Subject: HPLC autosamplers for public laboratories

We buy for the public water and food laboratories by open tender, and plan to take 1,000 autosamplers for liquid chromatography a year. Our analysts inject by hand today, so the instruments stand idle at night. The new unit must take samples from vials, inject them into the column line and rinse itself between samples. It runs unattended, for about 15,000 injections a year.

One load is fifty 4 mL vials, 15 mm across and 45 mm high. Their caps take up to 25 N to pierce. The vials must stay at 4 °C in a room at 25 °C, and the whole load must come out by hand, without tools. The sample line is rated at 350 bar.

The unit stands on a bench, in a bay 320 mm wide, 320 mm high and 550 mm deep with the door shut; only cords, tubes and hoses may reach beyond it. It may weigh 25 kg. The mains is 100 V through an IEC C14 inlet, and it may draw 100 W.

Pumps and columns come from other tenders, so lines must be 1/16 inch tube with 10-32 fittings. Three separate boxes connect to it by M12 plugs: the syringe unit that moves the liquid (24 V, 12 poles), the cooler supply (12 V, up to 4 A, 6 poles) and the controller (optical link).

Leaks and condensate must run to waste and never reach the mains parts, and a leak must be reported. The needle must not move while the door is open. IEC 61010-1 applies. Laboratory staff must be able to change worn seals with the unit on its bench.

We expect a maker of laboratory instruments, with the usual machining, casting, moulding, printing, grinding, sheet-metal, coating and electronics work in house or at regular suppliers, and the normal catalogue trade.

## Design

## What the brief loads

- **Piercing.** 25 N upward on the needle. The worst place is the front row of vials, farthest from whatever carries the needle.
- **Pressure.** 350 bar is 35 MPa. Every sliding seal that sees it needs a large closing force, so few should.
- **Cold.** 21 K below the room. The water that condenses needs a way out.
- **Reach.** Fifty vials at 17 × 18.5 mm pitch, plus an injection and a rinse port beside them, ask 135 mm across the case and 154 mm along it. The axes give 160 and 192 mm.

## Finding the vial and moving the sample

| Choice | Taken | Rejected | Why |
|---|---|---|---|
| Vial to needle | needle moves in x, y and z | turntable | Two rings of vials at 17 mm pitch need a disc of about 170 mm, against a rack 130 mm wide, and cold and condensate would cross a turning joint |
| Arm | cantilever from the rear | bridge with a second rail in front | The rail would cross the door opening; without it the needle lifts by less than 1 mm |
| Sample path | needle seals in a low-pressure port, and a six-port valve switches the loop | needle stays in the 350 bar line | Its moving tube would have to bear 350 bar while it flexes over the arm's travel |
| Travel drives | toothed belts | screws | The load is a few newtons, so a belt is enough; its pulley turns at 3.7 rev/s for 150 mm/s, where a screw of 10 mm lead needs 15 |
| Needle drive | screw, 2 mm lead | belt | 0.06 N·m on a 6.5 mm pulley radius gives 9 N, and piercing needs 25 |

The ports and valve stand at the right, the vials at the left. A bulkhead and a partition separate the wet chamber, the transformer and the main board.

## An arm that is pushed up at its tip

Two 10 mm rods, 135 mm apart in height, run between the inner walls. At the front vials the lever to them is 262 mm, so each rod takes 25 × 262 / 135 = 49 N. At midspan of 238 mm a rod bends 0.13 mm (FL³/48EI). The two bend opposite ways, which lifts the needle by 2 × 0.13 / 135 × 262 = 0.5 mm. That is harmless in a 58 mm stroke. Rods of 8 mm would bend 2.4 times as much.

The beam is a 50 × 30 × 5 aluminium angle. Where one leg is cut away for the carriage, 25 × 249 N·mm on the remaining 5 × 50 leg is about 4 MPa with its screw holes. Its twist under the needle, 43 mm to the side, adds about 0.1 mm of lift. Stiffness decides, not strength.

| Axis | Needed | Available |
|---|---|---|
| X | about 3 N to bring 2 kg to 150 mm/s in 0.1 s, plus friction | 25 N rated; 0.3 N·m / 6.5 mm = 46 N at stall |
| Y | under 1 N for about 0.4 kg, plus friction | 15 N rated |
| Z | 25 N; 25 × 2 / (2π × 0.35) = 23 mN·m | 30 N rated; motor holds 60 mN·m |
| Valve | 2.0 N·m | 0.22 × 14 × 0.8 = 2.46 N·m, rated 2.4 |

A half step on X or Y is 40.64 / 400 = 0.1 mm. Hard stops end each travel. On X, Y and Z a photosensor near one end gives home; the valve has one for each end.

The needle is a 1 mm tube with a 0.4 mm bore. As it meets the cap, 64 mm stand free below its hub; with pinned ends that length buckles at about 22 N. The guide in the stripper foot shortens the span to 47 mm, which bears 41 N. The same foot strips the vial off as the needle rises.

## Keeping 350 bar inside a turning joint

A rotor seal with three grooves joins six ports in pairs and turns 60°. Its ring land, 7.8 by 3.4 mm, covers 38.7 mm², so it needs 38.7 × 35 = 1,355 N to stay shut. Disc springs in nested pairs give about 1.9 kN, shimmed to between 1.8 and 2.1 kN. Single discs would give half and leak.

Dry friction at the highest load is 2,100 N × 0.3 × 2.9 mm = 1.8 N·m; with bearings and shaft O-ring I allow 2.0.

The price is stress. Less the grooves, the land is 30.2 mm² and carries 63 MPa, up to 70 at the highest shimming. PET yields at about 80 MPa and would creep under that, so the seal is unfilled PEEK, which bears about 120. The springs follow what still creeps. Its life is this design's greatest risk, and has to be tested. So has its friction: the drive stands a coefficient of (2.4 - 0.2) / (2,100 × 0.0029) = 0.36, and dry PEEK can exceed that.

## Cold vials and their water

Two Peltier elements in series on 12 V take 14 W. The side foam passes 0.029 m² × 0.035 / 0.01 × 21 K = 2 W. With floor and top I estimate 7 W in all, still to be tested. Each well drains into gutters under the block, and a hose drips into a cup fixed under the base. The rack therefore slides out with no hose to undo, and a blind-mating plug parts by itself.

The air that cools the heat sink goes on past the transformer and out through the rear box. A dam on the base and a closed-top hood keep spills from the mains parts. A welded tray under the valve holds the leak sensor.

## Materials and processes at 1,000 a year

| Pieces | Material | Process and what it asks |
|---|---|---|
| Case, walls, hood, motor brackets | steel DC01, 1 to 2 mm | laser and bend, no press tools; inside radius equals thickness; painted or zinc plated |
| Port bracket, valve stand, tray, rack shell | stainless 304 | laser and bend; tray welded tight |
| Stator, ports, needle | stainless 316 | turned from bar, needle from drawn tube; stator face ground and lapped |
| Valve body and shaft | stainless 303 | turned, then drilled |
| Carriage, slider, needle holder | aluminium 6061-T6 | milled; both bushing seats bored in one set-up |
| Well block, drain plate | aluminium 6061-T6 | milled and anodised |
| Door | PBT with 30% glass fibre, V0 grade | injection moulded: 2.5 mm walls, 1° draft, a slide for the finger groove |
| Window | toughened glass, 3 mm | cut, ground and toughened by a supplier |
| Rotor seal; needle seal | PEEK; PTFE | turned; rotor land lapped |
| Rack foam; pull tab | foam; EPDM rubber | die cut |

The door earns a mould because it joins finger recess, screw bosses, hinge seats and window frame in one piece.

Steppers, belts, miniature rails, ball bushings, gearbox, fans, Peltier elements, power supply and tube fittings are bought.

## Leads that move with the arm

A 14-core flat cable rolls between two clamps on a 21 mm radius as the arm crosses. Seven cores go on to the needle unit in a free loop. The needle's PTFE tube hangs in a loop under the top cover and ends at an elbow in the right wall, for the syringe unit.

## Building it and changing seals

1. Fit the valve drive, transformer and hood to the base, then the walls.
2. Build arm and needle unit on the bench, lower them in on their rods, and screw the rods between the walls. Fit the belt, bulkhead and drive shaft.
3. Put in valve, ports and tray as one unit on their stand.
4. Fit partition, rear panel, rack, door and covers.

With the door open, six tube nuts and six screws free the stator and uncover the rotor seal. A knurled cap frees the needle seal by hand.

## Check against the brief

| Target | Verdict |
|---|---|
| 320 × 320 × 550 mm bay | met: 283 wide with its outside tubing, 280 high, 478 deep; the taller feet may add up to 30 to the height, so that it still slides in |
| 25 kg | 21.7 kg estimated; to be weighed |
| Fifty vials, out by hand | to be tested: with the needle up the vials pass 10 mm below its guide. The 10.5 mm between rack and door leave no room for a stiff handle, so a rubber tab, 60 mm wide, hangs flat there and draws the rack out |
| 25 N piercing | needle, arm and rated drive meet it; motor force at full speed to be tested |
| 350 bar | to be tested: 1,800 N or more closes the seal, but how long PEEK lasts under it isn't known |
| 15,000 injections a year | seal life to be tested |
| 4 °C at 25 °C | to be tested; little cooling in hand |
| 100 V, 100 W | inlet met: an IEC C14 feeds a 100 V transformer. Power: 24 V × 2.4 A = 58 W at most before supply losses; to be measured |
| Tube fittings and box plugs | met: pump, column and syringe lines are 1/16 inch tube in 10-32 fittings; the rear panel has M12 sockets of 12 poles for 24 V and of 6 poles for 12 V, 4 A, and an M12 optical link |
| Rinsing | overflowing well beside the injection port; carry-over to be tested |
| Leaks and condensate | partly missed: tray, sensor, drains and dam are provided and to be tested, but a spill under the rack runs out through the base's slots onto the bench, unreported. A drained tray with its own leak sensor must hang under the slots, and taller feet must leave the air its way in. The tray has to pass under the drain cup, which ends 1 mm above the bench; its depth, its drain, the way of its sensor's lead and the height of the feet have to be worked out |
| No needle motion with the door open | met: a door switch disables X, Y and Z, and no jumper can bridge it. Even 1 N of friction stops the arm's 2 kg from 150 mm/s in 2 × 0.15 / 1 = 0.3 s, before a hand is past the door |
| IEC 61010-1 | to be tested |
| Seal change on the bench | met for the rotor and needle seals; the shaft's O-ring comes out only after a coupling is loosened |
| 1,000 a year | processes suit it; not costed |

Weak spots, and what is done about them:

- A service jumper across the door switch would let the needle move with the door open, so the board has none. Positions are set with the door shut and looked at with it open, as the window hardly shows depth. The switch cuts the valve drive too, but by a timer 0.5 s later, since a turn cut short blocks the pump: a turn takes 60 / 240 = 0.25 s and its ramps, and none may start with the door open. This has to be tested. There is no stop button.
- A power cut with the needle down would lock the rack in until power returns. A knurled wheel of 20 mm on the needle's screw, below its motor, raises the needle by hand. Even the 23 mN·m of piercing ask only 2.3 N at its rim, but the full stroke takes 29 turns.
- Acetonitrile attacks ABS and acrylic, so splashes on them would have to be wiped off at once. At night nobody can, and the door guards the needle: it is moulded in PBT, with a window of toughened glass. Whether the PBT stands the splashes has to be tested. The bought magnet catch, which holds the door switch, is still ABS, and must give way to one of polyamide.

Still to be done before release:

1. Work out the spill tray and the taller feet, which the model that follows doesn't have.
2. Test the cooling with the spill tray in place, and all else that is marked above as to be tested.
3. Find a magnet catch with a door switch in a polyamide housing.

design.py (build123d, millimetres) builds the pieces and their assembly, and ends with product, the parts list, where each made piece names the folder of its shop programs. Its other words: bodies: what moves as one, the first standing still; joins: how the copies of a body hold; joints: a tree, each at 0 in the pose drawn; holds_by: the pair that keeps a setting, or hand, or load; stops: copies that meet at the end of a range; couples: gears, screws, belts and cables; cables: drawn only; order: each copy with the way it comes from, and how far; show: about six seconds of the product at work; yearly: how many are made in a year; spec: the ratings, loads, sizes and flows of such a product; drives: what moves each axis; tools: tool points with their payload; unit: two parts of one bought reducer or screw. Part 1 of 6:

FILE: design.py
"""HPLC autosampler: a three-axis needle robot, a six-port injection valve and a cooled vial rack in a steel case.

x runs from the door to the rear, y from the right wall to the left, z up.
"""

from functools import cache
from math import asin, cos, degrees, pi, radians, sin, sqrt, tan

from build123d import *


RIGHT, LEFT = -1, 1
SIDES = (RIGHT, LEFT)

# Threads and holes
M2, M2_5, M3, M4, M6, M8, M10 = 2, 2.5, 3, 4, 6, 8, 10
ST3_5 = 3.5  # tapping screws, for plastics
UNF10 = 4.83  # 10-32 UNF, the port for 1/16 inch tube
PITCH = {M2: 0.4, M2_5: 0.45, M3: 0.5, M4: 0.7, UNF10: 0.794, M6: 1, M8: 1.25, M10: 1}
CORE = {M2: 1.6, M2_5: 2.05, M3: 2.5, M4: 3.3, UNF10: 4.05, M6: 5, M8: 6.8, M10: 9}
CLEAR = {M2: 2.4, M2_5: 2.9, M3: 3.4, ST3_5: 3.9, M4: 4.5, M8: 8.4, M10: 10.4}
STANDOFF_D = {M3: 4.2, M4: 7.1}  # self-clinching, as are the nuts
CLINCH_HOLE, CLINCH_BODY, CLINCH_SHANK = {M3: 4.2, M4: 5.4}, {M3: (6.3, 1.5), M4: (7.9, 2)}, 0.9
WASHER = {M3: (3.2, 7, 0.5), M4: (4.3, 9, 0.8), M8: (8.4, 16, 1.6)}
CAPILLARY, PORT_MOUTH, PORT_THREAD, PORT_DRILL, FERRULE_ANGLE, PORT_PILOT = 1.6, 5, 4.8, 6, 40, (1.65, 1.7)  # the 10-32 coned port for 1/16 inch tube
SEAT_END = PORT_DRILL + (CORE[UNF10] - PORT_PILOT[0]) / 2 / tan(radians(FERRULE_ANGLE / 2))
PORT_DEPTH = SEAT_END + PORT_PILOT[1]
RELIEF = {M4: 1.5, M6: 1.5, M8: 2, M10: 1.5}
LEAD_IN, HEAD_BORE, SINK_HEAD, BUSH_HOLE, SMALL_BUSH, BOARD_HOLE = 0.4, 6, 6.8, 16, 8, 3.2
DOWEL, FLAG_SEAT, FIT = 3, 6, 0.02  # a pin's seat is reamed under or over by FIT
DOWEL_FLOAT = 0.5  # a slot for the second dowel of a pair lets it lie so much nearer to the first, or further from it

# Case
CASE_D, CASE_W, CASE_H = 392, 260, 280
FLOOR, BASE_T, BASE_X, BASE_RIM, BASE_RIM_X = 12, 2, (-3, 390), 22, (45, 370)
BASE_SKIRT = 9.5
FEET = [(x, side * 85) for x in (40, 360) for side in SIDES]
FOOT_D, FOOT_WEB, FOOT_POST = 20, 4, 5
WALL_Y, WALL_T, WALL_X, WALL_Z, WALL_LIP, WALL_FRONT_LIP = 118.8, 1.5, (1.2, 390.5), (14, 277), 9.7, 8.6
WALL_OUT = WALL_Y + WALL_T
BASE_SCREWS = [(x, 24) for x in (70, 184.5, 330)]
PANEL_T, PANEL_LIP, PANEL_GAP = 1.2, 11, 0.2
PANEL_SCREWS = [(x, z) for x in (31, 381.5) for z in (20, 268.5)]
PANEL_NOTCH_W, PANEL_NOTCH_TOP, PANEL_CORNER = 8, 30, 3
CATCH_NOTCH = (127, 171)
KEYHOLE, KEYHOLE_D, KEYHOLE_SLOT = (19, 37), 19, 6
DRAIN_HOLE, DRAIN_HOLE_D, FLANK_D, FLANK_PITCH = (50, 88), 29, 19, 26
PLUG_AT, PLUG_HOLE, PLUG_D = (237, 250), 22, 25
PLATE_AT, PLATE_SIZE = (119.5, 36.5), (51, 25, 0.5)
TOP_T, TOP_LIP = 1.5, 18
TOP_SCREWS = [(x, 270) for x in (60, 200, 340)]
REAR_T, REAR_Z = 1.5, (12, 278.3)
REAR_SCREWS = [(side * 124.2, z) for side in SIDES for z in (37, 258)]
VENT_W, VENT_L, VENT_PITCH = 3, 30, 7.6
REAR_VENTS = [(-43 + k * VENT_PITCH, 36) for k in range(13)]
INLET_AT, INLET_BODY, INLET_PLAY, INLET_EARS = (88, 42), (47, 27), 0.25, [(0, -19), (0, 19)]  # the cut-out clears the body by the play on each side
COOLER_SOCKET_AT, LINK_AT, SYRINGE_SOCKET_AT = REAR_SOCKETS = (-95, 42), (-60, 260), (60, 260)
SOCKET_D, SOCKET_FLAT, SOCKET_L, SOCKET_PLAY = 12, 5, 10, 0.1  # M12 panel connectors, clocked by a flat on top
CASE_FAN, CASE_FAN_AT = (60, 15, 50), (79, 104)  # frame, depth, hole pitch
CASE_FAN_SCREWS = [(CASE_FAN_AT[0] + i * CASE_FAN[2] / 2, CASE_FAN_AT[1] + j * CASE_FAN[2] / 2) for i in SIDES for j in SIDES]
BOX_T, BOX_W, BOX_Z, BOX_DEPTH, BOX_EAR, BOX_EAR_W = 1, 236, (70, 234), 58, 14, 110
BOX_VENTS = [(15.5 + 6 * k, 97 + 38 * row) for k in range(7) for row in range(4)]
BOX_BACK_VENTS = [(12 * k, 97 + 38 * row) for k in range(-8, 9) for row in range(4)]
BOX_SCREWS = [(side * 45, z) for side in SIDES for z in (BOX_Z[0] - 8, BOX_Z[1] + 8)]
PARTITION_X, PARTITION_T, PARTITION_Z, PARTITION_LIP, PARTITION_TOP = 345, 1.5, (12.5, 260), 18, 277
PARTITION_VENTS = [(102 - k * VENT_PITCH, z) for k in range(20) for z in (65, 122)]
PARTITION_SCREWS = [(PARTITION_X + 11, z) for z in (50, 150, 240)]
PARTITION_BUSHES = [(-80, 24), (20, 30), (96, 30), (-100, 98), (30, 262)]
BULKHEAD_X, BULKHEAD_T, BULKHEAD_Z, BULKHEAD_LIP, BULKHEAD_EAR_Z, SHAFT_HOLE = 232, 1.5, (12.5, 97), 16, 32, 28
BULKHEAD_SCREWS = [(BULKHEAD_X + 10, z) for z in (45, 83)]
BULKHEAD_VENTS, BULKHEAD_VENT = [(k * VENT_PITCH, 26) for k in range(-5, 6)], (38, 5.5)  # counted from the rack
DAM = 5  # a rubber strip that keeps spills from the transformer's bay
BULKHEAD_BUSH = (-103, 28)
BULKHEAD_HOLES, BULKHEAD_HOLE_D = [(-54, z) for z in (29, 77)], 3
KNOB_AT, SPARE_HOLES, LEFT_TUBE_HOLE = (26, 63), {12: (247, 143), 4: (257, 169)}, (27, 45)
EARTH_AT, DOOR_EARTH_AT = (375, 60), (10, 226)
DOOR_EARTH_LOOP_Z = 160  # the bottom of the earth wire's loop, with the door shut

# Door
DOOR_X, DOOR_DEPTH, DOOR_Z, DOOR_WALL, DRAFT = -4, 24, (13, 279), 2.5, 1
DOOR_FILLET, ROOT_FILLET = DOOR_WALL / 2, 0.6  # where two walls meet, and at the roots of ribs and bosses
SHUT_OFF, NOTCH_BEVEL, NOTCH_REACH = 3, 0.3, 5  # the edges of the notches lean, since the halves of the mould shut on each other there
GRIP_Z, GRIP_W, GRIP_DEPTH, GROOVE_X, GROOVE_W = (108, 182), 20, 17, -14, 4
DRAIN_NOTCH = (-15.5, -98, 24)  # how far forward, how far left, how high
WINDOW_W, WINDOW_Z, PANE_LAP, PANE_T = 156, (120, 245), 6, 3
EARTH_BOSS, CATCH_BOSS, BOSS_D, BOSS_HOLE = (92, 200), (-100, 146), 6.6, 2.9
DOOR_BOSSES = [EARTH_BOSS, CATCH_BOSS] + [(side * 92, z) for side in SIDES for z in (40, 255)]
LINER_X, LINER_T, LINER_Y, LINER_Z = -2, 1.5, (-124, 98), (26, 272)
HINGE_W, HINGE_T, HINGE_Z, HINGE_LEG, HINGE_X, HINGE_TAIL = CASE_W / 2 - PANEL_T - WALL_OUT, 5, (13, 275.5), 45, (5, 16), (38, 14)  # fills the gap between wall and panel
HINGE_AT, HINGE_SCREWS = (-11, WALL_OUT + HINGE_W / 2), [(10.5, 25), (10.5, 39)]
PIN_HOLE, PIN_D, PIN_L, PIN_COLLAR, PIN_SEAT, PIN_FOOT = 7, 6, 7, (8, 1), 5, (5.03, 4.8)
LEDGE_T, LEDGE_Y, LEDGE_Z, DOOR_SWING = 2.4, 103, (20.04, 267.7), 134
PIN_BOSS_T, PIN_BOSS_Y, PIN_DRILL, DOOR_PAD, DOOR_PAD_Z = 6, 117, 8, (16, 10), 60
PIN_BUSH = (6.1, 7.04, 5)
CATCH_SCREWS, CATCH_LEADS, CATCH_LEAD_D = [(10, 139), (10, 154)], [(10, 146.5), (375, 146.5)], 4.2

# Belts: MXL, 6.35 wide, on pulleys of 20 teeth
BELT_PITCH, BELT_W, BELT_T, PULLEY_TEETH, PULLEY_R, PULLEY_FLANGE = 2.032, 6.35, 0.65, 20, 6.2, 18
PULLEY_HUB, PULLEY_FACE, PULLEY_RIM = 7.5, 7, 0.75
PULLEY_MID = PULLEY_HUB + PULLEY_RIM + PULLEY_FACE / 2
IDLER_L, SPACER_L, SPACER_D, SPACER_BORE, BELT_SEAT = 9.5, 6, 7, 3.2, 7
TOOTH_W, TOOTH_H, TEETH_HELD = 1, 0.5, [k * BELT_PITCH for k in range(-3, 4)]  # grooves for the belt in each clamp's seat
CLAMP_SIZE, CLAMP_PITCH, JAW_T = (16, 19, 2), 12, 6.8
MM_A_TURN = PULLEY_TEETH * BELT_PITCH

# X axis
ROD_X, ROD_Z, ROD_D, ROD_PITCH = 300, 114, 10, 135  # upper rod
ROD_SEAT, ROD_SHOULDER, ROD_THREAD = (5, 3), 4, 12  # shoulder screws place the rods in reamed holes of the walls
X_TRAVEL = (-1.5, 158.5)
CARRIAGE_Y, CARRIAGE_W, CARRIAGE_T, CARRIAGE_CORNER = -107.5, 58, 26, 4
BUSHING_D, BUSHING_L, BUSHING_SEAT, BUSHING_STOP = 19, 55, 19.03, (16, 1.5)  # LM10LUU, set against a shoulder in retaining compound
CARRIAGE_WINDOWS, CARRIAGE_WINDOW = [(31, 37), (31, 97)], (30, 22, 5.5)  # width, height, radius
CARRIAGE_RELIEF = (103, 1.5)  # from this height up, and so deep, for the Z motor
BUFFER_BORE, BUFFER_D, BUFFER_L = 9.92, 22, WALL_Y + CARRIAGE_Y + X_TRAVEL[0]
ROD_COLLAR = (9.98, 16, 4)
X_BELT_X, X_BELT_Z, X_MOTOR_Y, X_BELT_TEETH = 287, 90.25, 96, 214
X_CENTRES = (X_BELT_TEETH - PULLEY_TEETH) * BELT_PITCH / 2
X_MOTOR_Z, BRACKET_T, BRACKET_W, BRACKET_TOP = 76, 2, 46, 100
X_BRACKET_SCREWS = [(X_BELT_X + dx, 92) for dx in (-14, 14)]
IDLER_SHELF = X_BELT_Z - IDLER_L / 2 - SPACER_L
TONGUE_Y, TONGUE_SCREWS, TONGUE_TOP = -80, [(-4, 17), (4, 17)], 22
X_FLAG = (7.5, 15)
JUNCTION_AT, JUNCTION_SIZE, JUNCTION_HOLES, JUNCTION_LIFT = (33, 72), (54, 44), [(-18, 0), (18, 0)], 5
ARM_CLIP, FRAME_CLIP, CLIP_REACH, RIBBON = (25, 116), (0, 272), 16, (14, 1)  # the arm's flat cable rolls between two clamps, 42 apart in height
NEMA17, NEMA14, NEMA11 = (42, 40, 31, M3), (35, 36, 26, M3), (28, 32, 23, M2_5)  # frame, length, hole pitch, thread
PILOT_D, PILOT_H, MOTOR_SHAFT, MOTOR_THREAD, SOCKET = 22, 2, 5, 4.6, (6, 14)

# Y axis: sizes along the arm count from the front of the case, the others from the heel of the beam
BEAM_Y, BEAM_Z, BEAM_W, BEAM_H, BEAM_T, BEAM_X, BEAM_CUT, BEAM_CUT_R = -112.5, 144.5, 30, 50, 5, (17, 313), 283, 3.5
BEAM_SCREWS = [(ROD_X + dx, z) for dx in (-6.5, 6.5) for z in (10.5, 39.5)]
BEAM_DOWELS = [(ROD_X + dx, 25) for dx in (-6.5, 6.5)]
Y_TRAVEL = (-33, 159)
RAIL_W, RAIL_H, RAIL_PITCH, BLOCK_W, BLOCK_H, BLOCK_ACROSS, RAIL_WEB, BLOCK_THREAD = 9, 6.5, 20, 20, 10, 15, 3, 3  # MGN9
Y_RAIL_X, Y_RAIL_Z, Y_BLOCK_L, Y_BLOCK_ALONG = (32, 264), 38, 40, 16
Y_RAIL_HOLES = [6 + k * RAIL_PITCH for k in range(12)]
Y_RAIL_SCREWS = [(Y_RAIL_X[0] + Y_RAIL_HOLES[k], Y_RAIL_Z) for k in (0, 2, 4, 6, 10, 11)]
Y_STOP_D = 4
Y_STOP_AT = (Y_RAIL_X[0] - Y_STOP_D / 2, Y_RAIL_Z)
SLIDER_X, SLIDER_L, SLIDER_H, SLIDER_CLAMP_X = 211, 26, 22, -5
FINGER_T, FINGER_L, FINGER_H, FINGER_HOLE, FINGER_SLOT, FINGER_SLOT_AT = 6, 28, 20, (23.5, 0), (12, 3), (17.5, 0)
FINGER_PINS = [(FINGER_HOLE[0], side * 6.5) for side in SIDES]  # they hold the Z axis plumb
Y_BELT_Y, Y_MOTOR_X, Y_BELT_TEETH = 15, 257, 248
Y_CENTRES = (Y_BELT_TEETH - PULLEY_TEETH) * BELT_PITCH / 2
Y_BELT_Z = BEAM_T + SPACER_L + IDLER_L / 2
MOTOR_PLATE, MOTOR_PLATE_SLOTS, PULLEY_WAY = (58, 35, 3), (-22.5, 22.5), (22, 19)
SENSOR_L, SENSOR_W, SENSOR_BASE, SENSOR_H, SENSOR_EARS, SENSOR_GAP = 24, 6, 3, 11, (-9, 9), 5
SENSOR_BLOCK = (24, 12, 6)
Y_SENSOR_X = Y_RAIL_X[1] + SENSOR_BLOCK[1] / 2
COVER_T, COVER_X, COVER_Z, COVER_W, COVER_RETURN, COVER_STEP = 1, (14, 280), (-1.5, 53.5), 33, 14, (226, 0.5)
SIDE_TOP, TIP_SCREW, SIDE_SCREW, COVER_SCREW = 26.5, (22, 2.5), (215, 2.5), (274, 16)
SADDLE_AT, SADDLE_HOLE, SADDLE_JAW, LEAD_CORES = (155, 11), 9, (1.2, 3), 7  # the needle unit's flat cable has four cores for the motor and three for the sensor
CHANNEL_T, CHANNEL_X, CHANNEL_W, CHANNEL_LIP = 0.5, (147, Y_RAIL_X[1]), 17, 2.3
CHANNEL_SCREWS, RISER_CLIP, RISER_Y = [(x, BEAM_T / 2) for x in (165, 210, 255)], (284, 27.5), 24.6

# Z axis: sizes count from the foot of the needle plate, on its face and in line with its rail
UNIT_AT = (SLIDER_X + FINGER_T / 2, -58, 143)
Z_TRAVEL, Z_LEAD = (-1, 57), 2
Z_PLATE_T, Z_PLATE_Y, Z_PLATE_H, Z_PLATE_EAR = 6, (-20.5, 11), 112, (13, 88)
Z_RAIL_Z, Z_RAIL_HOLES, Z_BLOCK_Z, Z_BLOCK_L, Z_BLOCK_ALONG = (4, 91), [13 + k * RAIL_PITCH for k in range(4)], 75.5, 29, 10
Z_SENSOR_Z = Z_RAIL_Z[1] + SENSOR_BLOCK[1] / 2
NEEDLE_AT, NEEDLE_D, NEEDLE_WALL, NEEDLE_TIP, NEEDLE_TAPER = (-22, -9), 1, 0.3, -4, (0.6, 1.5)
LEAD_AT, LEAD_D, LEAD_L, NUT_D, NUT_FLANGE, NUT_SCREWS = (25, -5), 5, 83, 8, (20, 3), (-7, 7)
WHEEL_Z, WHEEL_SIZE = 74.5, (20, 4)  # between the lock nuts and the motor's shelf, whose hole lets it out with the motor
HOLDER_Z, HOLDER_T, HOLDER_H, HOLDER_WALL, HOLDER_W = 57, 9, 28, 7, 23
HOLDER_ARM, HOLDER_PAD, HOLDER_NOSE, HOLDER_GRIP, MILL_R = (13.5, 17), 11, 5.5, 3.5, 3.5
Z_SHELF, Z_BRACKET_W, Z_BRACKET_REACH, Z_BRACKET_END, Z_BRACKET_DOWELS = 79, 32, 40, 18, [(0, 27), (0, 67)]
Z_BRACKET_SCREWS, Z_BRACKET_SINK, RAIL_DATUM = [(-8.5, 25), (-8.5, 55)], 3.2, (7.35, 7.5)  # the rail is set against the head of the datum screw
TUBE_EYE, TUBE_CLIP, TUBE_CLIP_H, EYE_BORE = (NEEDLE_AT[1], 107), (130, 250), 6, 2.2  # on the needle plate and on the right wall
FOOT_T, FOOT_SCREWS, GUIDE_D, GUIDE_H, GUIDE_SEAT, GUIDE_BORE = 3, [(3, -11), (3, 1)], 10, 5, 6, 1.5
FOOT_DOWELS = [(3, -16.5), (3, 6.5)]
HUB_AF, HUB_H, HUB_THREAD, HUB_BORE = 7, 13, 6, 1.05

# Injection valve: sizes along its axis count forward from the face of the stand
VALVE_AT, VALVE_D, VALVE_TURN = (80, -79, 53), 40, 60
VALVE_BAR = 350  # the rated line pressure
BODY_L, BODY_BORE, BODY_FLOOR, BODY_NECK = 28, 16.5, 6, 13  # inside
WEEP_D, WEEP_Z, WEEP_ANGLE, O_RING, O_GROOVE = 2, 23.5, 60, (14, 1.5), (17.8, 19.8)  # what weeps past the rotor seal drips into the tray
BEARING_688, THRUST = (8, 16, 5), (8, 16, 5)
DISC, DISC_FITTED, DISCS_NESTED, DISC_PACKS = (8.2, 16, 0.9), 1, 2, 3  # DIN 2093 A16, 1.25 high when free, greased between the nested faces
PACK_H, SHIM = DISC_FITTED + (DISCS_NESTED - 1) * DISC[2], (8, 14, 0.3)  # the shim is picked in steps of 0.1 for a preload of 1.8 to 2.1 kN
SPRING_H, SHAFT_D, SHAFT_HEAD, SHAFT_TAIL, SHAFT_FLAT, SEAL_H = DISC_PACKS * PACK_H, 8, (16, 8), 17.5, (0.5, 11), 3
SEAL_LAND, SEAL_RELIEF = (7.8, 0.3), 3.4  # the springs press this ring on the stator harder than the line's pressure
STATOR_H, STATOR_GRIP, STATOR_CONE_R, STATOR_BOSS, SHAFT_FIT = 9, 6, 12.8, (8, 20), 7.98
PORT_R, PORT_ANGLE, PORT_L, PASSAGE_D, GROOVE = 2.8, 25, 15.5, 0.6, (1, 0.2)  # the groove's ball and its depth
PASSAGE_STEP = (0.8, 2.5)  # below each port, so that the fine drill has a short way
HEAD_SCREW_R, HEAD_DOWEL_R, BODY_SCREW_R, SEAL_PIN_R, SMALL_PIN = 16, 13, 15, 5.5, 2.5
SEAL_PIN_ANGLES = (90, 240)  # not opposite each other, so that the rotor seal goes on in one position only
COUPLING_D, COUPLING_L, COUPLING_HUB, COUPLING_X, COUPLING_SETS = 20, 30, 10, (87.5, 216.5), (5, 25)
DRIVE_SHAFT_X = (COUPLING_X[0] + COUPLING_L - COUPLING_HUB, COUPLING_X[1] + COUPLING_HUB)
VANE_X, VANE_HUB_L, VANE_SCREW_R = 247, 8, 7
VANE_T, VANE_R, VANE_W, VANE_HUB, STOP_R, STOP_D, STOP_L = 2, 40, 8, 22, 26, 7, 15
DRIVE_X, DRIVE_W, DRIVE_TOP, DRIVE_FOOT, GEARBOX_D, GEARBOX_L, GEARBOX_PCD, GEARBOX_SHAFT = 261, 54, 76, 24, 36, 38, 28, 26
DRIVE_SCREWS = [(DRIVE_X + 15, VALVE_AT[1] + dy) for dy in (-18, 18)]
VALVE_SENSORS = [(VANE_X + VANE_T / 2, VALVE_AT[1] + side * 19) for side in SIDES]
STAND_T, STAND_EDGE, STAND_TOP, STAND_LIP, STAND_EAR_Z, STAND_HOLE = 2, -55, 108, 22, 32, 13
STAND_FOOT_SCREWS = [(VALVE_AT[0] + 14, y) for y in (-100, -66)]
STAND_WALL_SCREWS = [(VALVE_AT[0] + 14, z) for z in (44, 96)]
STAND_LEAD_AT = (-106, 45)

# Ports and drip tray
PORT_Z, PORT_T, PORT_X, PORT_Y, PORT_APRON, PORT_CHEEK, PORT_TAIL = 112, 1.5, 8, (-116.5, -57), 32, 10, 20
APRON_CUT = (24.5, 14.5)
PORT_SCREWS = [(y, 99) for y in (-104, -68)]
NEEDLE_Y = UNIT_AT[1] + NEEDLE_AT[1]
RINSE_AT, INJECT_AT, UNION_AT, WASTE_HOLE, WASTE_HOLE_D = (37, NEEDLE_Y), (57, NEEDLE_Y), (66, -96), (49, -96), 10
SHELF_AT, SHELF_W, SHELF_REACH, SHELF_SCREWS = (22, -107.5), 20, 18, [(22, 87), (22, 99)]
INJECT_AF, INJECT_HEX, INJECT_TOP, INJECT_TAIL = 14, 12, 19, 9
CAP_D, CAP_Z, CAP_H, CAP_POCKET, CAP_THREAD, CAP_HOLE, INJECT_NOSE = 16, 12.5, 8.5, 7, 5.3, 2, 1.5
SEAL_Z, NEEDLE_SEAL, SEAL_PLAY, SEAL_BORE, SEAL_SEAT, TIP_GAP = 2.5, (6, 5), 0.05, 1.05, (0.7, 1), 0.3  # the seal lies 0.5 above the capillary's end
SEAL_SPACER_L, SEAL_SPACER_BORE = CAP_Z + CAP_POCKET - SEAL_Z - NEEDLE_SEAL[1], 1.5
KNURLS, KNURL_DEPTH = 48, 0.2
RINSE_AF, RINSE_HEX, RINSE_TAIL, CUP_D, CUP_H, CUP_BORE, CUP_NECK = 13, 7, 22, 11, 12, 2.5, (8, 2)
CUP_THREAD, CUP_TAP, CUP_POCKET, RINSE_BORE = 7.5, 9, 10.6, 2.5
RINSE_ROOM, RINSE_OUTLET, BANJO_D, BANJO_H, BANJO_BARB, BANJO_ROOM = (6, 27), 3, 16, 14, (4, 18), (13, 3.5)
OUTLET_Z, RINSE_LAND, RINSE_RING, RING_GROOVE, RING_PITCH = -PORT_T - BANJO_H / 2, 14.5, (8.5, 1), 1.5, 8  # the banjo's bore squeezes each O-ring by a fifth
DIP_BORE, DIP_DEPTH, DIP_PIPE, DIP_WEIR, DIP_PLUG, DIP_FOOT = 3, 34, 4, 3, (6.03, 12), (8, 11.5)  # the rinse well
WASTE_AF, WASTE_HEX, WASTE_NECK, WASTE_TAIL = 12, 4, (8, 11), 9
WASTE_ROOM, WASTE_BORE, WASTE_BARB, WASTE_STEM = (4, 15), 2.5, (4.8, 3), (4, 4)
TRAY_T, TRAY_X, TRAY_Y, TRAY_Z, TRAY_H, TRAY_BACK = 1, (4, 80), (-117, -30), FLOOR + 0.5, 9.5, (-50, 18.5)
TRAY_SCREWS = [(y, 26) for y in (-108, -62)]
DRAIN_AT, DRAIN_D, DRAIN_L, DRAIN_WALL, DRAIN_BORE = (-105, 17.5), 8, 18, 1, 5
CLAMP_AF, CLAMP_L, CLAMP_HOLE, CLAMP_THREAD, TUBE_CLAMPS = 8, 18, 5, 13.4, [(11, -90, 29), (13, -112, 41)]

UNION_BORE, NUT_L, NUT_THREAD = 0.8, 9, 3.5
ELBOW, ELBOW_REACH, ELBOW_TAIL = 12, 14, 9.5
LINE_UNION_AT, LINE_UNION_L, LINE_UNION_SLOPE, FREE_NUT_AT, FREE_NUT_LEAN = (19, -142, 118.5), 24, 33, (-9, -142, 66), 10
LOOP_AT, LOOP_R, LOOP_PITCH, LINE_TIE = (32, -49, 54), 19, 1.7, (51, -140, 61)

# Cooled rack: sizes count from the middle of its front edge on the floor
RACK_AT, RACK_L, RACK_W, RACK_H, RACK_T, RACK_RIM, RACK_STEP, MITRE_GAP = (6, 31, FLOOR), 216, 130, 109, 1, 14.5, (10, 16), 0.2
RACK_VENTS = [(59.5 - 6 * k, 22) for k in range(19)]
RACK_SCREWS = [(x, 45) for x in (12, 204)]
RACK_LIFT, RUNNER_X, RUNNER_H, RUNNER_T = 0.5, (16, 186), 31, 5  # it slides on two runners, with its shell off the floor
FENCE_X, FENCE_W, FENCE_T, FENCE_FLARE, FENCE_PLAY, FENCE_SCREWS = (84, 220), 14, 3, (20, 5), 0.3, [(x, -32) for x in (115, 205)]
BASE_VENTS = [(75 + 38 * row, RACK_AT[1] + k * VENT_PITCH) for row in range(4) for k in range(-1 if row == 1 else -5, 6)]  # air in and spills out, under the rack
WELL_D, WELL_DEPTH = 15.5, 38.5  # for 4 mL vials of 15 x 45
WELL_PITCH, WELL_COUNT, WELL_MID = (17, 18.5), (10, 5), 108.5
WELLS = [(WELL_MID + (i - 4.5) * WELL_PITCH[0], (j - 2) * WELL_PITCH[1]) for i in range(WELL_COUNT[0]) for j in range(WELL_COUNT[1])]
MASK_SIZE, MASK_SCREWS = (197, 110, 0.5), [(WELL_MID + side * 89, 0) for side in SIDES]
BLOCK_SIZE, COLD_T, PELTIER, FOAM_T = (184, 93, 40.5), 6, (40, 4), 10  # the block ends inside the rim all round
GASKET_W, GASKET_T = 4, 1.5  # the rim squeezes it to 1
WELL_DRAIN_D, WELL_DRAINS = 4, [(x - 5.5, y) for x, y in WELLS]  # each lies under the heel of its vial
DRAIN_PLATE_T, GUTTER, CROSS_GUTTER = 6, (5, 2), (10, 3)  # width and depth
PELTIERS = [(WELL_MID + side * 3 * WELL_PITCH[0], 0) for side in SIDES]
STACK_SCREWS = [(x, side * 1.5 * WELL_PITCH[1]) for x, _ in PELTIERS for side in SIDES]  # one on each side of each element
SINK_TOP, SINK_L, SINK_W, SINK_BASE, FIN_H, FIN_T, SINK_WALL, SCREW_LANE = 50, 189, 99, 6, 24, 1.5, 4, STACK_SCREWS[1][1]
FINS = [k * SCREW_LANE / 5 for k in range(-7, 8) if abs(k) != 5]
COLD_Z = SINK_TOP + PELTIER[1]
DRAIN_PLATE_Z = COLD_Z + COLD_T
BLOCK_Z = DRAIN_PLATE_Z + DRAIN_PLATE_T
MASK_Z = BLOCK_Z + BLOCK_SIZE[2]
CONDENSATE_AT, HOSE_D, HOSE_WAY, HOSE_END = (WELL_MID, -SCREW_LANE), 6, 8, 2  # its hose hangs in a lane of the heat sink, and ends above the floor
BARB_THREAD, BARB_HEX, BARB_STEM, BARB_BORE = 3, (8, 3), (4.5, 8), 3
SUMP_AT, SUMP_SIZE, SUMP_ROOM, SUMP_MOUTH = (RACK_AT[0] + CONDENSATE_AT[0], RACK_AT[1] + CONDENSATE_AT[1]), (38, 26, 9), (16, 7), 12  # the drain cup, under the base
SUMP_SCREWS, SUMP_GRIP, SUMP_OUTLET_Z = [(side * 14, 0) for side in SIDES], 6, -4.5
DECK_T, DECK_X, DECK_LIP, DECK_WINDOW, DECK_LEAD_AT = 1.5, (5, 209), 14, PELTIER[0] + 0.4, (WELL_MID, 54)
LEAD_NOTCH, CUT_OUT_AT, FLOOR_FOAM_T = (5, 32), (130, 41), DRAIN_PLATE_Z - SINK_TOP - DECK_T
DECK_SCREWS = [(WELL_MID + dx, side * SCREW_LANE) for dx in (-85, 85) for side in SIDES]
DUCT_T, DUCT_Z, DUCT_H, DUCT_LIP, DUCT_SCREWS = 1, 10, 24, 10, [(WELL_MID + dx, 27) for dx in (-70, 70)]
FAN, FAN_HOLE, FAN_RIM, FANS = (40, 10, 32), 3, 1.5, [(side * 22, 26) for side in SIDES]  # frame, depth, hole pitch
FAN_SCREWS = [(y + k * FAN[2] / 2, z + k * FAN[2] / 2) for y, z in FANS for k in (-1, 1)]
AIR_SEAL = (83, 47, 5)  # width and height inside, and thickness, of the foam strip round the fans' outlets
PROBE_D, PROBE_L, PROBE_Z, RACK_SOCKET_AT = 3.2, 14, DRAIN_PLATE_T / 2, (54.5, 28)
RACK_PINS, RACK_PIN_D, RACK_PIN_TIP, RACK_PIN_SLOT = [(side * RACK_SOCKET_AT[0], 44) for side in SIDES], 8, (5, 12, 3), (7, 5.4)
RACK_PIN_L = BULKHEAD_X - RACK_AT[0] - RACK_L
TAB_W, TAB_T, TAB_Z, TAB_SCREWS = 60, 2, (68, 105), [(side * 20, 100) for side in SIDES]  # the pull tab, above the door's pad
GUIDE_T, GUIDE_X, GUIDE_Z, GUIDE_LEGS = 1.5, (28, 198), 113, (21, 18)
GUIDE_SCREWS, STRIP_SCREWS, STRIP_SIZE = [(x, 125) for x in (36, 180)], [(x, 105.5) for x in (36, 177)], (16, 2)

# Electrics
BOARD_AT, BOARD_SIZE, BOARD_T, BOARD_LIFT = (0, 200), (160, 105), 1.6, 8
BOARD_HOLES = [(dy, dz) for dy in (-75, 0, 75) for dz in (-48, 48)]
TRANSFORMER_AT, TRANSFORMER_HOLES = (290, 17), [(dx, dy) for dx in (-45, 45) for dy in (-38, 38)]
HOOD_T, HOOD_X, HOOD_W, HOOD_H, HOOD_FOOT = 1, (BULKHEAD_X + BULKHEAD_T + 0.5, PARTITION_X - 0.5), 110, 63, 12
HOOD_SCREWS = [(TRANSFORMER_AT[0] + dx, TRANSFORMER_AT[1] + side * (HOOD_W + HOOD_FOOT + HOOD_T) / 2) for side in SIDES for dx in (-35, 35)]
HOOD_VENTS = [(TRANSFORMER_AT[0] + k * VENT_PITCH, HOOD_H / 2) for k in range(-6, 6)]
SUPPLY_AT, SUPPLY_SIZE, SUPPLY_HOLES = (-36, 150), (152, 130, 42), [(dy, dz) for dy in (-65, 65) for dz in (-55, 55)]
SUPPLY_BUSH, LUG_T, PLUG_H = (70, 150), 0.8, 6
MAIN_SOCKETS = {"supply": (62, -44), "X motor": (44, -44), "valve motor": (16, -44), "valve sensors": (-24, -44), "leak": (-38, -44), "door": (-49, -44), "X sensor": (-61, -44),
                "link": (-60, 44), "arm": (-25, 44), "syringe": (24, 44), "fan": (56, 44)}
ARM_SOCKETS = {"main": (0, 15), "Y sensor": (-19, -15), "Z motor": (-6.5, -15), "Z sensor": (6, -15), "Y motor": (18.5, -15)}


# Features that many pieces share; each works on the part that is being built

AXES = {"x": (1, 0, 0), "y": (0, 1, 0), "z": (0, 0, 1)}
FRONT, BACK, TO_RIGHT, TO_LEFT, DOWN, UP = (-1, 0, 0), (1, 0, 0), (0, -1, 0), (0, 1, 0), (0, 0, -1), (0, 0, 1)


def across(axis, level):
    """The sketch plane square to an axis: it is drawn in (y, z), (x, z) or (x, y)."""
    return {"x": Plane.YZ.offset(level), "y": Plane.XZ.offset(-level), "z": Plane.XY.offset(level)}[axis]


def about(size, middle=0):
    return middle - size / 2, middle + size / 2


def ring(r, count, start=0):
    return [(r * cos(radians(start + k * 360 / count)), r * sin(radians(start + k * 360 / count))) for k in range(count)]


def square(pitch, u=0, v=0):
    return [(u + i * pitch / 2, v + j * pitch / 2) for i in SIDES for j in SIDES]


def shifted(points, du=0, dv=0):
    return [(u + du, v + dv) for u, v in points]


def corners(u, v, r=0):
    return [(u[0], v[0], r), (u[1], v[0], r), (u[1], v[1], r), (u[0], v[1], r)]


def pull(sketch, axis, span, mode=Mode.ADD, taper=0):
    way = Vector(AXES[axis]) * (1 if span[1] > span[0] else -1)
    extrude(sketch.sketch, amount=abs(span[1] - span[0]), dir=way, mode=mode, taper=taper)


def plate(axis, span, outline, mode=Mode.ADD):
    """An outline of corners (u, v) or (u, v, radius), extruded over span."""
    with BuildSketch(across(axis, span[0])) as sketch:
        Polygon(*[corner[:2] for corner in outline], align=None)
        for u, v, r in (corner for corner in outline if len(corner) > 2 and corner[2]):
            fillet(sketch.vertices().sort_by_distance((u, v, 0))[0], r)
    pull(sketch, axis, span, mode)


def slab(x, y, z, mode=Mode.ADD):
    plate("z", z, corners(x, y), mode)


def holes(axis, span, d, points=((0, 0),), mode=Mode.SUBTRACT):
    with BuildSketch(across(axis, span[0])) as sketch:
        with Locations(*points):
            Circle(d / 2)
    pull(sketch, axis, span, mode)


def rounds(axis, span, d, points=((0, 0),)):
    holes(axis, span, d, points, Mode.ADD)


def slots(axis, span, length, width, angle, points):
    with BuildSketch(across(axis, span[0])) as sketch:
        with Locations(*points):
            SlotOverall(length, width, rotation=angle)
    pull(sketch, axis, span, Mode.SUBTRACT)


def hexagon(span, af, mode=Mode.ADD):
    with BuildSketch(across("z", span[0])) as sketch:
        RegularPolygon(af / 2, 6, major_radius=False)
    pull(sketch, "z", span, mode)


def turned(profile, mode=Mode.ADD, at=Plane.XY):
    """A profile of (diameter, z), revolved about the z of at."""
    with BuildSketch(Plane(at.origin, at.x_dir, -at.y_dir)) as sketch:
        Polygon(*[(d / 2, z) for d, z, *_ in profile], align=None)
    revolve(sketch.sketch, Axis(at.origin, at.z_dir), mode=mode)


def point_of(d):
    """The length of a twist drill's point."""
    return d / 2 / tan(radians(59))


def blind(mouth, steps):
    """A blind hole into the plane mouth, in steps of (diameter, depth); it ends in the drill's point."""
    profile, top = [(0, 0)], 0
    for d, depth in steps:
        profile, top = profile + [(d, -top), (d, -depth)], depth
    turned(profile + [(0, -top - point_of(steps[-1][0]))], Mode.SUBTRACT, mouth)


def mouths(axis, level, out, points):
    return [Plane(across(axis, level).from_local_coords(point), z_dir=Vector(AXES[axis]) * out) for point in points]


def tapped(axis, level, out, d, depth, points):
    """Blind tapped holes in the face at level, which looks along out (1 or -1)."""
    for mouth in mouths(axis, level, out, points):
        blind(mouth, [(d, depth), (CORE[d], depth + 3 * PITCH[d])])


def reamed(axis, level, out, d, depth, points):
    for mouth in mouths(axis, level, out, points):
        blind(mouth, [(d, depth), (round(d - 0.2, 1), depth + 1)])


def dowel_seats(axis, span, d, points):
    """A reamed hole that places the piece on its first dowel, and a slot in line with it that only keeps it from turning about that one."""
    hole, slot = points
    holes(axis, span, d + FIT, [hole])
    slots(axis, span, d + FIT + 2 * DOWEL_FLOAT, d + FIT, Vector(1, 0).get_angle(Vector(slot) - Vector(hole)), [slot])


def port(mouth):
    """A 10-32 UNF coned port: the nut's thread, the cone that swages the ferrule, and a pilot with a flat floor for the end of the tube."""
    core, pilot = CORE[UNF10], PORT_PILOT[0]
    turned([(0, 0), (PORT_MOUTH, 0), (UNF10, (UNF10 - PORT_MOUTH) / 2), (UNF10, -PORT_THREAD), (core, -PORT_THREAD), (core, -PORT_DRILL), (pilot, -SEAT_END), (pilot, -PORT_DEPTH), (0, -PORT_DEPTH)], Mode.SUBTRACT, mouth)


def socket_holes(thick, points):
    """The D-shaped holes of panel connectors, along x."""
    with BuildSketch(across("x", thick[0])) as sketch:
        with Locations(*points):
            Circle(SOCKET_D / 2 + SOCKET_PLAY)
        with Locations(*shifted(points, 0, SOCKET_FLAT + SOCKET_PLAY + 1)):
            Rectangle(SOCKET_D, 2, mode=Mode.SUBTRACT)
    pull(sketch, "x", thick, Mode.SUBTRACT)


def crown(level, d, slope):
    """Turns the corners off a hexagon, from the diameter d on its face at level; slope is in degrees, and negative on an underside."""
    turned([(d, level), (2 * d, level), (2 * d, level - d / 2 * tan(radians(slope)))], Mode.SUBTRACT)


def knurl(d, h):
    """A straight knurl on a rim of diameter d."""
    with BuildSketch(across("z", 0)) as grooves:
        with PolarLocations(d / 2, KNURLS, 180 / KNURLS):
            RegularPolygon(KNURL_DEPTH, 4)
    pull(grooves, "z", (0, h), Mode.SUBTRACT)


def flange(axis, span, corner, web, leg, t, height=0):
    """A right-angle bend of inside radius t along axis, with its leg. corner is the sharp outside corner; web and leg point away from it."""
    corner, web, leg = Vector(corner), Vector(web), Vector(leg)
    centre, out = corner + (web + leg) * 2 * t, -(web + leg).normalized()
    tip = corner + leg * max(height, 2 * t)
    with BuildSketch(across(axis, span[0])) as sketch:
        with BuildLine():
            outside = ThreePointArc(centre - leg * 2 * t, centre + out * 2 * t, centre - web * 2 * t)
            inside = ThreePointArc(centre - leg * t, centre + out * t, centre - web * t)
            Line(outside @ 0, inside @ 0)
            Polyline(outside @ 1, *([tip, tip + web * t] if height else []), inside @ 1)
        make_face()
    pull(sketch, axis, span)


# Case

def make_base():
    t, half = BASE_T, WALL_OUT + BASE_T
    with BuildPart() as part:
        slab((BASE_X[0] + 2 * t, BASE_X[1]), about(2 * half - 4 * t), (-t, 0))
        flange("y", about(2 * half - 4 * t), (BASE_X[0], 0), (1, 0), (0, -1), t, BASE_SKIRT)
        for side in SIDES:
            flange("x", BASE_RIM_X, (side * half, -t), (-side, 0), (0, 1), t, BASE_RIM)
        holes("y", about(CASE_W), CLEAR[M3], shifted(BASE_SCREWS, 0, -FLOOR))
        holes("z", (-t, 0), STANDOFF_D[M4], FEET)
        holes("z", (-t, 0), CLINCH_HOLE[M4], [EARTH_AT] + shifted(TRANSFORMER_HOLES, *TRANSFORMER_AT))
        holes("z", (-t, 0), CLEAR[M4], DRIVE_SCREWS + STAND_FOOT_SCREWS)
        holes("z", (-t, 0), CLINCH_HOLE[M3], [(x + ear, y) for x, y in VALVE_SENSORS for ear in SENSOR_EARS] + FENCE_SCREWS + HOOD_SCREWS)
        slots("z", (-t, 0), VENT_L, VENT_W, 0, BASE_VENTS)
        holes("z", (-t, 0), SUMP_MOUTH, [SUMP_AT])
        holes("z", (-t, 0), M3, shifted(SUMP_SCREWS, *SUMP_AT))
    return part.part


HINGE_LIP_Z = (HINGE_Z[0] + HINGE_T + 1, HINGE_Z[1] - HINGE_T - 1)  # on the left, the front lips end where the hinges come through
HINGE_PANEL_SCREWS = PANEL_SCREWS[:2]


def standoffs(side):
    return [point for point in PANEL_SCREWS if side == RIGHT or point not in HINGE_PANEL_SCREWS]


def wall_pan(side, front_lip):
    """What both inner walls have. The front lip backs that of the side panel."""
    t, thick = WALL_T, (0, side * WALL_T)
    slab((WALL_X[0] + 2 * t, WALL_X[1] - 2 * t), thick, WALL_Z)
    flange("z", front_lip, (WALL_X[0], 0), (1, 0), (0, side), t, WALL_FRONT_LIP)
    flange("z", WALL_Z, (WALL_X[1], 0), (-1, 0), (0, side), t, WALL_LIP)
    holes("x", (WALL_X[1] - t, WALL_X[1]), STANDOFF_D[M3], [(y - side * WALL_Y, z) for y, z in REAR_SCREWS if y * side > 0])
    holes("y", thick, STANDOFF_D[M4], standoffs(side))
    holes("y", thick, CLINCH_HOLE[M3], BASE_SCREWS + [KNOB_AT])
    holes("y", thick, CLEAR[M3], TOP_SCREWS + PARTITION_SCREWS + BULKHEAD_SCREWS)
    holes("y", thick, CLEAR[M4], X_BRACKET_SCREWS)
    holes("y", thick, ROD_SEAT[0], [(ROD_X, ROD_Z), (ROD_X, ROD_Z + ROD_PITCH)])
    return thick


def make_right_wall():
    with BuildPart() as part:
        thick = wall_pan(RIGHT, WALL_Z)
        holes("y", thick, KEYHOLE_D, [KEYHOLE])
        holes("y", thick, DRAIN_HOLE_D, [DRAIN_HOLE])
        holes("y", thick, CLEAR[M8], [PLUG_AT])
        holes("y", thick, CLEAR[M4], STAND_WALL_SCREWS + SHELF_SCREWS)
        holes("y", thick, CLINCH_HOLE[M3], CATCH_SCREWS + [TUBE_CLIP])
        holes("y", thick, CATCH_LEAD_D, CATCH_LEADS[:1])  # door switch leads
        holes("y", thick, SMALL_BUSH, CATCH_LEADS[1:])
    return part.part


def hinge_screws(end):
    """The screws of the lower (0) or upper (1) hinge."""
    return [(x, HINGE_Z[end] + (-dz if end else dz)) for x, dz in HINGE_SCREWS]


def make_left_wall():
    with BuildPart() as part:
        thick = wall_pan(LEFT, HINGE_LIP_Z)
        slots("y", thick, 5, CLEAR[M3], 0, hinge_screws(0) + hinge_screws(1))
        holes("y", thick, CLINCH_HOLE[M3], GUIDE_SCREWS + [DOOR_EARTH_AT])
        holes("y", thick, KEYHOLE_D, [LEFT_TUBE_HOLE])
        for d, point in SPARE_HOLES.items():
            holes("y", thick, d, [point])
    return part.part


def panel_pan(side, front_lips):
    """What both side panels have. The cover is three pieces, since the brake can't close so deep a U"""
    t, thick = PANEL_T, (0, -side * PANEL_T)
    top = CASE_H - 2 * t
    plate("y", thick, [(2 * t, FLOOR), (CASE_D - PANEL_CORNER, FLOOR), (CASE_D, FLOOR + PANEL_CORNER), (CASE_D, top), (2 * t, top)])
    flange("x", (2 * t + PANEL_GAP, CASE_D), (0, CASE_H), (0, -1), (-side, 0), t, PANEL_LIP)
    for span in front_lips:
        flange("z", (span[0], min(span[1], top - PANEL_GAP)), (0, 0), (1, 0), (0, -side), t, PANEL_LIP)
    holes("y", thick, CLEAR[M4], PANEL_SCREWS)
    slots("y", thick, 2 * (PANEL_NOTCH_TOP - FLOOR), PANEL_NOTCH_W, 90, [(BASE_SCREWS[1][0], FLOOR)])
    return thick


def make_right_panel():
    with BuildPart() as part:
        thick = panel_pan(RIGHT, [(FLOOR, CATCH_NOTCH[0]), (CATCH_NOTCH[1], CASE_H)])
        holes("y", thick, KEYHOLE_D, [KEYHOLE])
        slab(about(KEYHOLE_SLOT, KEYHOLE[0]), thick, (FLOOR, KEYHOLE[1]), Mode.SUBTRACT)
        holes("y", thick, DRAIN_HOLE_D, [DRAIN_HOLE])
        holes("y", thick, FLANK_D, [(DRAIN_HOLE[0] + side * FLANK_PITCH, DRAIN_HOLE[1]) for side in SIDES])
        holes("y", thick, PLUG_HOLE, [PLUG_AT])
    return part.part


def make_left_panel():
    with BuildPart() as part:
        panel_pan(LEFT, [HINGE_LIP_Z])
    return part.part

def make_top_cover():
    t, half = TOP_T, WALL_Y - 2 * TOP_T
    with BuildPart() as part:
        slab((2 * t, CASE_D), (-half, half), (-t, 0))
        flange("y", about(2 * half - 2 * PANEL_GAP), (0, 0), (1, 0), (0, -1), t)
        slab((0, t), (-WALL_Y, WALL_Y), (-TOP_LIP, -2 * t))
        for side in SIDES:
            flange("x", (2 * t + PANEL_GAP, WALL_X[1] - 0.5), (side * WALL_Y, 0), (-side, 0), (0, -1), t, TOP_LIP)
        holes("y", about(CASE_W), CLINCH_HOLE[M3], shifted(TOP_SCREWS, 0, -CASE_H))
    return part.part


def make_rear_panel():
    thick = (0, REAR_T)
    with BuildPart() as part:
        slab(thick, about(2 * (WALL_Y + WALL_LIP)), REAR_Z)
        holes("x", thick, CLEAR[M3], REAR_SCREWS + shifted(SUPPLY_HOLES, *SUPPLY_AT))
        holes("x", thick, CLINCH_HOLE[M3], BOX_SCREWS + shifted(INLET_EARS, *INLET_AT))
        holes("x", thick, BUSH_HOLE, [SUPPLY_BUSH])
        socket_holes(thick, REAR_SOCKETS)
        holes("x", thick, CASE_FAN[0] - 2 * FAN_RIM, [CASE_FAN_AT])
        holes("x", thick, CLEAR[ST3_5], CASE_FAN_SCREWS)
        slab(thick, about(INLET_BODY[0] + 2 * INLET_PLAY, INLET_AT[0]), about(INLET_BODY[1] + 2 * INLET_PLAY, INLET_AT[1]), Mode.SUBTRACT)
        slots("x", thick, VENT_L, VENT_W, 90, REAR_VENTS)
    return part.part


def make_rear_box():
    t, half = BOX_T, BOX_W / 2
    inner_y, inner_z = about(BOX_W - 4 * t), (BOX_Z[0] + 2 * t, BOX_Z[1] - 2 * t)
    with BuildPart() as part:
        slab((BOX_DEPTH - t, BOX_DEPTH), inner_y, inner_z)
        for side in SIDES:
            flange("z", (inner_z[0] + PANEL_GAP, inner_z[1] - PANEL_GAP), (BOX_DEPTH, side * half), (0, -side), (-1, 0), t, BOX_DEPTH)
        for z, out in zip(BOX_Z, (-1, 1)):
            flange("y", about(BOX_W - 4 * t - 2 * PANEL_GAP), (BOX_DEPTH, z), (0, -out), (-1, 0), t, BOX_DEPTH - 2 * t)
            flange("y", about(BOX_EAR_W), (0, z - out * t), (1, 0), (0, out), t, BOX_EAR + t)
        slots("y", about(BOX_W), VENT_L, VENT_W, 90, BOX_VENTS)
        slots("x", (BOX_DEPTH - t, BOX_DEPTH), VENT_L, VENT_W, 90, BOX_BACK_VENTS)
        holes("x", (0, t), CLEAR[M3], BOX_SCREWS)
    return part.part


X_SENSOR_AT = (CARRIAGE_Y + X_FLAG[0] + X_TRAVEL[0], ROD_Z + X_FLAG[1])  # the flag enters the light at home, and is centred in it at the stop


def make_partition():
    t, thick = PARTITION_T, (0, PARTITION_T)
    with BuildPart() as part:
        slab(thick, about(2 * WALL_Y - 4 * t), PARTITION_Z)
        slab(thick, about(2 * WALL_Y - 8 * t), (PARTITION_Z[1], PARTITION_TOP))
        for side in SIDES:
            flange("z", PARTITION_Z, (0, side * WALL_Y), (0, -side), (1, 0), t, PARTITION_LIP)
        holes("y", about(CASE_W), CLINCH_HOLE[M3], shifted(PARTITION_SCREWS, -PARTITION_X))
        slots("x", thick, VENT_L, VENT_W, 90, PARTITION_VENTS)
        holes("x", thick, BUSH_HOLE, PARTITION_BUSHES)
        holes("x", thick, STANDOFF_D[M3], shifted(BOARD_HOLES, *BOARD_AT))
        holes("x", thick, CLINCH_HOLE[M3], [FRAME_CLIP] + [(X_SENSOR_AT[0], X_SENSOR_AT[1] + ear) for ear in SENSOR_EARS])
    return part.part


def make_bulkhead():
    t, thick, top = BULKHEAD_T, (0, BULKHEAD_T), BULKHEAD_Z[1] - 2 * BULKHEAD_T
    with BuildPart() as part:
        slab(thick, about(2 * WALL_Y - 4 * t), (BULKHEAD_Z[0], top))
        flange("y", about(2 * WALL_Y - 4 * t - 2 * PANEL_GAP), (0, BULKHEAD_Z[1]), (0, -1), (1, 0), t, BULKHEAD_LIP)
        for side in SIDES:
            flange("z", (BULKHEAD_EAR_Z, top - PANEL_GAP), (0, side * WALL_Y), (0, -side), (1, 0), t, BULKHEAD_LIP)
        holes("y", about(CASE_W), CLINCH_HOLE[M3], shifted(BULKHEAD_SCREWS, -BULKHEAD_X))
        holes("x", thick, SHAFT_HOLE, [VALVE_AT[1:]])
        holes("x", thick, BULKHEAD_HOLE_D, BULKHEAD_HOLES)
        holes("x", thick, BUSH_HOLE, [BULKHEAD_BUSH])
        socket_holes(thick, shifted([RACK_SOCKET_AT], *RACK_AT[1:]))
        holes("x", thick, CLEAR[M4], shifted(RACK_PINS, *RACK_AT[1:]))
        slots("x", thick, *BULKHEAD_VENT, 90, shifted(BULKHEAD_VENTS, *RACK_AT[1:]))
    return part.part


def make_transformer_hood():
    """Shuts the transformer and its mains leads in, from the bulkhead to the partition. Its top is closed to spills, and the rack's air passes through it"""
    t, half = HOOD_T, HOOD_W / 2
    with BuildPart() as part:
        slab(HOOD_X, about(HOOD_W - 4 * t), (HOOD_H - t, HOOD_H))
        for side in SIDES:
            flange("x", HOOD_X, (side * half, HOOD_H), (-side, 0), (0, -1), t, HOOD_H - 2 * t)
            flange("x", HOOD_X, (side * (half - t), 0), (0, 1), (side, 0), t, HOOD_FOOT + t)
        slots("y", about(HOOD_W), VENT_L, VENT_W, 90, HOOD_VENTS)
        holes("z", (0, t), CLEAR[M3], shifted(HOOD_SCREWS, 0, -TRANSFORMER_AT[1]))
    return part.part


def make_rating_plate():
    with BuildPart() as part:
        plate("z", (0, PLATE_SIZE[2]), corners(about(PLATE_SIZE[0]), about(PLATE_SIZE[1]), 1))
    return part.part


# Door: its x counts from the rim

def drafted(y, z, r, x, mode=Mode.ADD, grow=False, draft=DRAFT):
    """A block over y and z at x[0] that narrows, or grows, by the draft on its way to x[1]."""
    step = abs(x[1] - x[0]) * tan(radians(draft)) * (1 if grow else -1)
    sections = []
    for level, more in zip(x, (0, step)):
        with BuildSketch(across("x", level)) as sketch:
            with Locations((sum(y) / 2, sum(z) / 2)):
                RectangleRounded(abs(y[1] - y[0]) + 2 * more, abs(z[1] - z[0]) + 2 * more, r + more)
        sections.append(sketch.sketch.face())
    loft(sections, ruled=True, mode=mode)


def is_corner(solid, line):
    """Whether the two faces of an edge meet at an angle."""
    first, second = (face.normal_at(line @ 0.5) for face in solid.faces() if line in face.edges())
    return first.get_angle(second) > 10


def grip_recess(more):
    """The finger recess at the free edge, larger all round by more."""
    edge = -CASE_W / 2
    with BuildPart() as part:
        drafted((edge - GRIP_W, edge + GRIP_W + more), (GRIP_Z[0] - more, GRIP_Z[1] + more), 1.5 + more, (GRIP_DEPTH - DOOR_DEPTH + more, -DOOR_DEPTH - 1), grow=True)
        fillet(part.faces().sort_by(Axis.X)[-1].edges(), DOOR_FILLET + more)
    return part.part


@cache
def door_skin():
    with BuildPart() as part:
        drafted(about(CASE_W), DOOR_Z, 2.5, (0, -DOOR_DEPTH))
        fillet(part.faces().sort_by(Axis.X)[0].edges(), 1.5)
        add(grip_recess(0), mode=Mode.SUBTRACT)
    return part.part


def grip_groove(mode):
    """The groove that the fingertips pull on."""
    floor = -CASE_W / 2 + GRIP_W
    with BuildSketch(across("z", GRIP_Z[0] + 3)) as sketch:
        Polygon((GROOVE_X - GROOVE_W / 2 - 2, floor - 1), (GROOVE_X + GROOVE_W / 2 + 2, floor - 1), (GROOVE_X + GROOVE_W / 2 - 0.5, floor + 1), (GROOVE_X - GROOVE_W / 2 + 0.5, floor + 1), align=None)
        fillet(sketch.vertices().group_by(Axis.Y)[-1], DOOR_FILLET)
    pull(sketch, "z", (GRIP_Z[0] + 3, GRIP_Z[1] - 3), mode)


PIN_MOUTHS = [Plane((HINGE_AT[0] - DOOR_X, HINGE_AT[1], ledge + out * LEDGE_T / 2), z_dir=(0, 0, out)) for ledge, out in zip(LEDGE_Z, (-1, 1))]


def hinge_notch(mouth, rim):
    """The room for a hinge, behind the door's face. It ends in a bevel of 45 degrees at each wall, which widens toward the rim and so leans by the shut-off angle."""
    face, out, draft, lean = DOOR_WALL - DOOR_DEPTH, mouth.z_dir.Z, tan(radians(DRAFT)), tan(radians(SHUT_OFF))
    side, end = CASE_W / 2 + face * draft, rim + out * face * draft
    with BuildPart() as part:
        for level in (face, 1):
            rise = level - face
            y, z = LEDGE_Y + LEDGE_T / 2 - rise * draft, mouth.origin.Z - out * rise * draft
            bevel, reach = NOTCH_BEVEL + rise * (sqrt(2) * lean - draft), NOTCH_REACH + rise * lean
            with BuildSketch(across("x", level)):
                Polygon((y, z), (side - bevel, z), (side + reach, z - out * (bevel + reach)), (side + reach, end + out * reach), (y - bevel - reach, end + out * reach), (y, end - out * bevel), align=None)
        loft(ruled=True)
        corner = part.edges().sort_by_distance((face / 2, LEDGE_Y, mouth.origin.Z))[0]
        fillet([*part.faces().sort_by(Axis.X)[0].edges(), corner], ROOT_FILLET)
    return part.part


@cache
def door_notches():
    """Two at the left corners for the hinges, and one at the lower right for the drain."""
    forward, left, high = DRAIN_NOTCH
    with BuildPart() as part:
        add([hinge_notch(mouth, rim) for mouth, rim in zip(PIN_MOUTHS, DOOR_Z)])
        drafted((-CASE_W / 2 - NOTCH_REACH, left), (DOOR_Z[0] - NOTCH_REACH, high), 0.5, (forward, 1), grow=True, draft=SHUT_OFF)
    return part.part


def make_door(drilled=True):
    w, edge, face = DOOR_WALL, CASE_W / 2, DOOR_WALL - DOOR_DEPTH
    with BuildPart() as room:
        drafted(about(CASE_W - 2 * w), (DOOR_Z[0] + w, DOOR_Z[1] - w), 1.5, (0, face))
        add(grip_recess(w), mode=Mode.SUBTRACT)
        # Each hinge's notch is closed by a rib and a ledge, which is thicker round the pin
        for ledge, outside, inward in zip(LEDGE_Z, (DOOR_Z[0] - w, DOOR_Z[1] + w), (1, -1)):
            drafted((LEDGE_Y - LEDGE_T / 2, edge + w), (outside, ledge + inward * LEDGE_T / 2), w, (face, 0), Mode.SUBTRACT)
            drafted((PIN_BOSS_Y, edge + w), (outside, ledge + inward * (PIN_BOSS_T - LEDGE_T / 2)), 1, (face, 0), Mode.SUBTRACT)
        rim = room.faces().sort_by(Axis.X)[-1].edges()
        fillet([line for line in room.edges() if line not in rim and is_corner(room.part, line)], DOOR_FILLET)
    with BuildPart() as part:
        add(door_skin())
        add([room.part, door_notches()], mode=Mode.SUBTRACT)
        grip_groove(Mode.SUBTRACT)
        drafted(about(WINDOW_W), WINDOW_Z, 4, (-DOOR_DEPTH, face), Mode.SUBTRACT, grow=True)
        for y, z in DOOR_BOSSES:
            top = Plane((LINER_X, y, z), z_dir=BACK)
            turned([(0, 0), (BOSS_D, 0), (BOSS_D + 0.5, face - LINER_X), (0, face - LINER_X)], at=top)
            turned([(0, 0), (BOSS_HOLE, 0), (BOSS_HOLE - 0.4, face + 1 - LINER_X), (0, face + 1 - LINER_X)], Mode.SUBTRACT, top)
        fillet([line for line in part.edges().filter_by(GeomType.CIRCLE).filter_by_position(Axis.X, face - 0.1, face + 0.1) if line.is_closed], ROOT_FILLET)
        for mouth in PIN_MOUTHS if drilled else []:
            blind(mouth, [(PIN_HOLE, PIN_DRILL)])
    return part.part
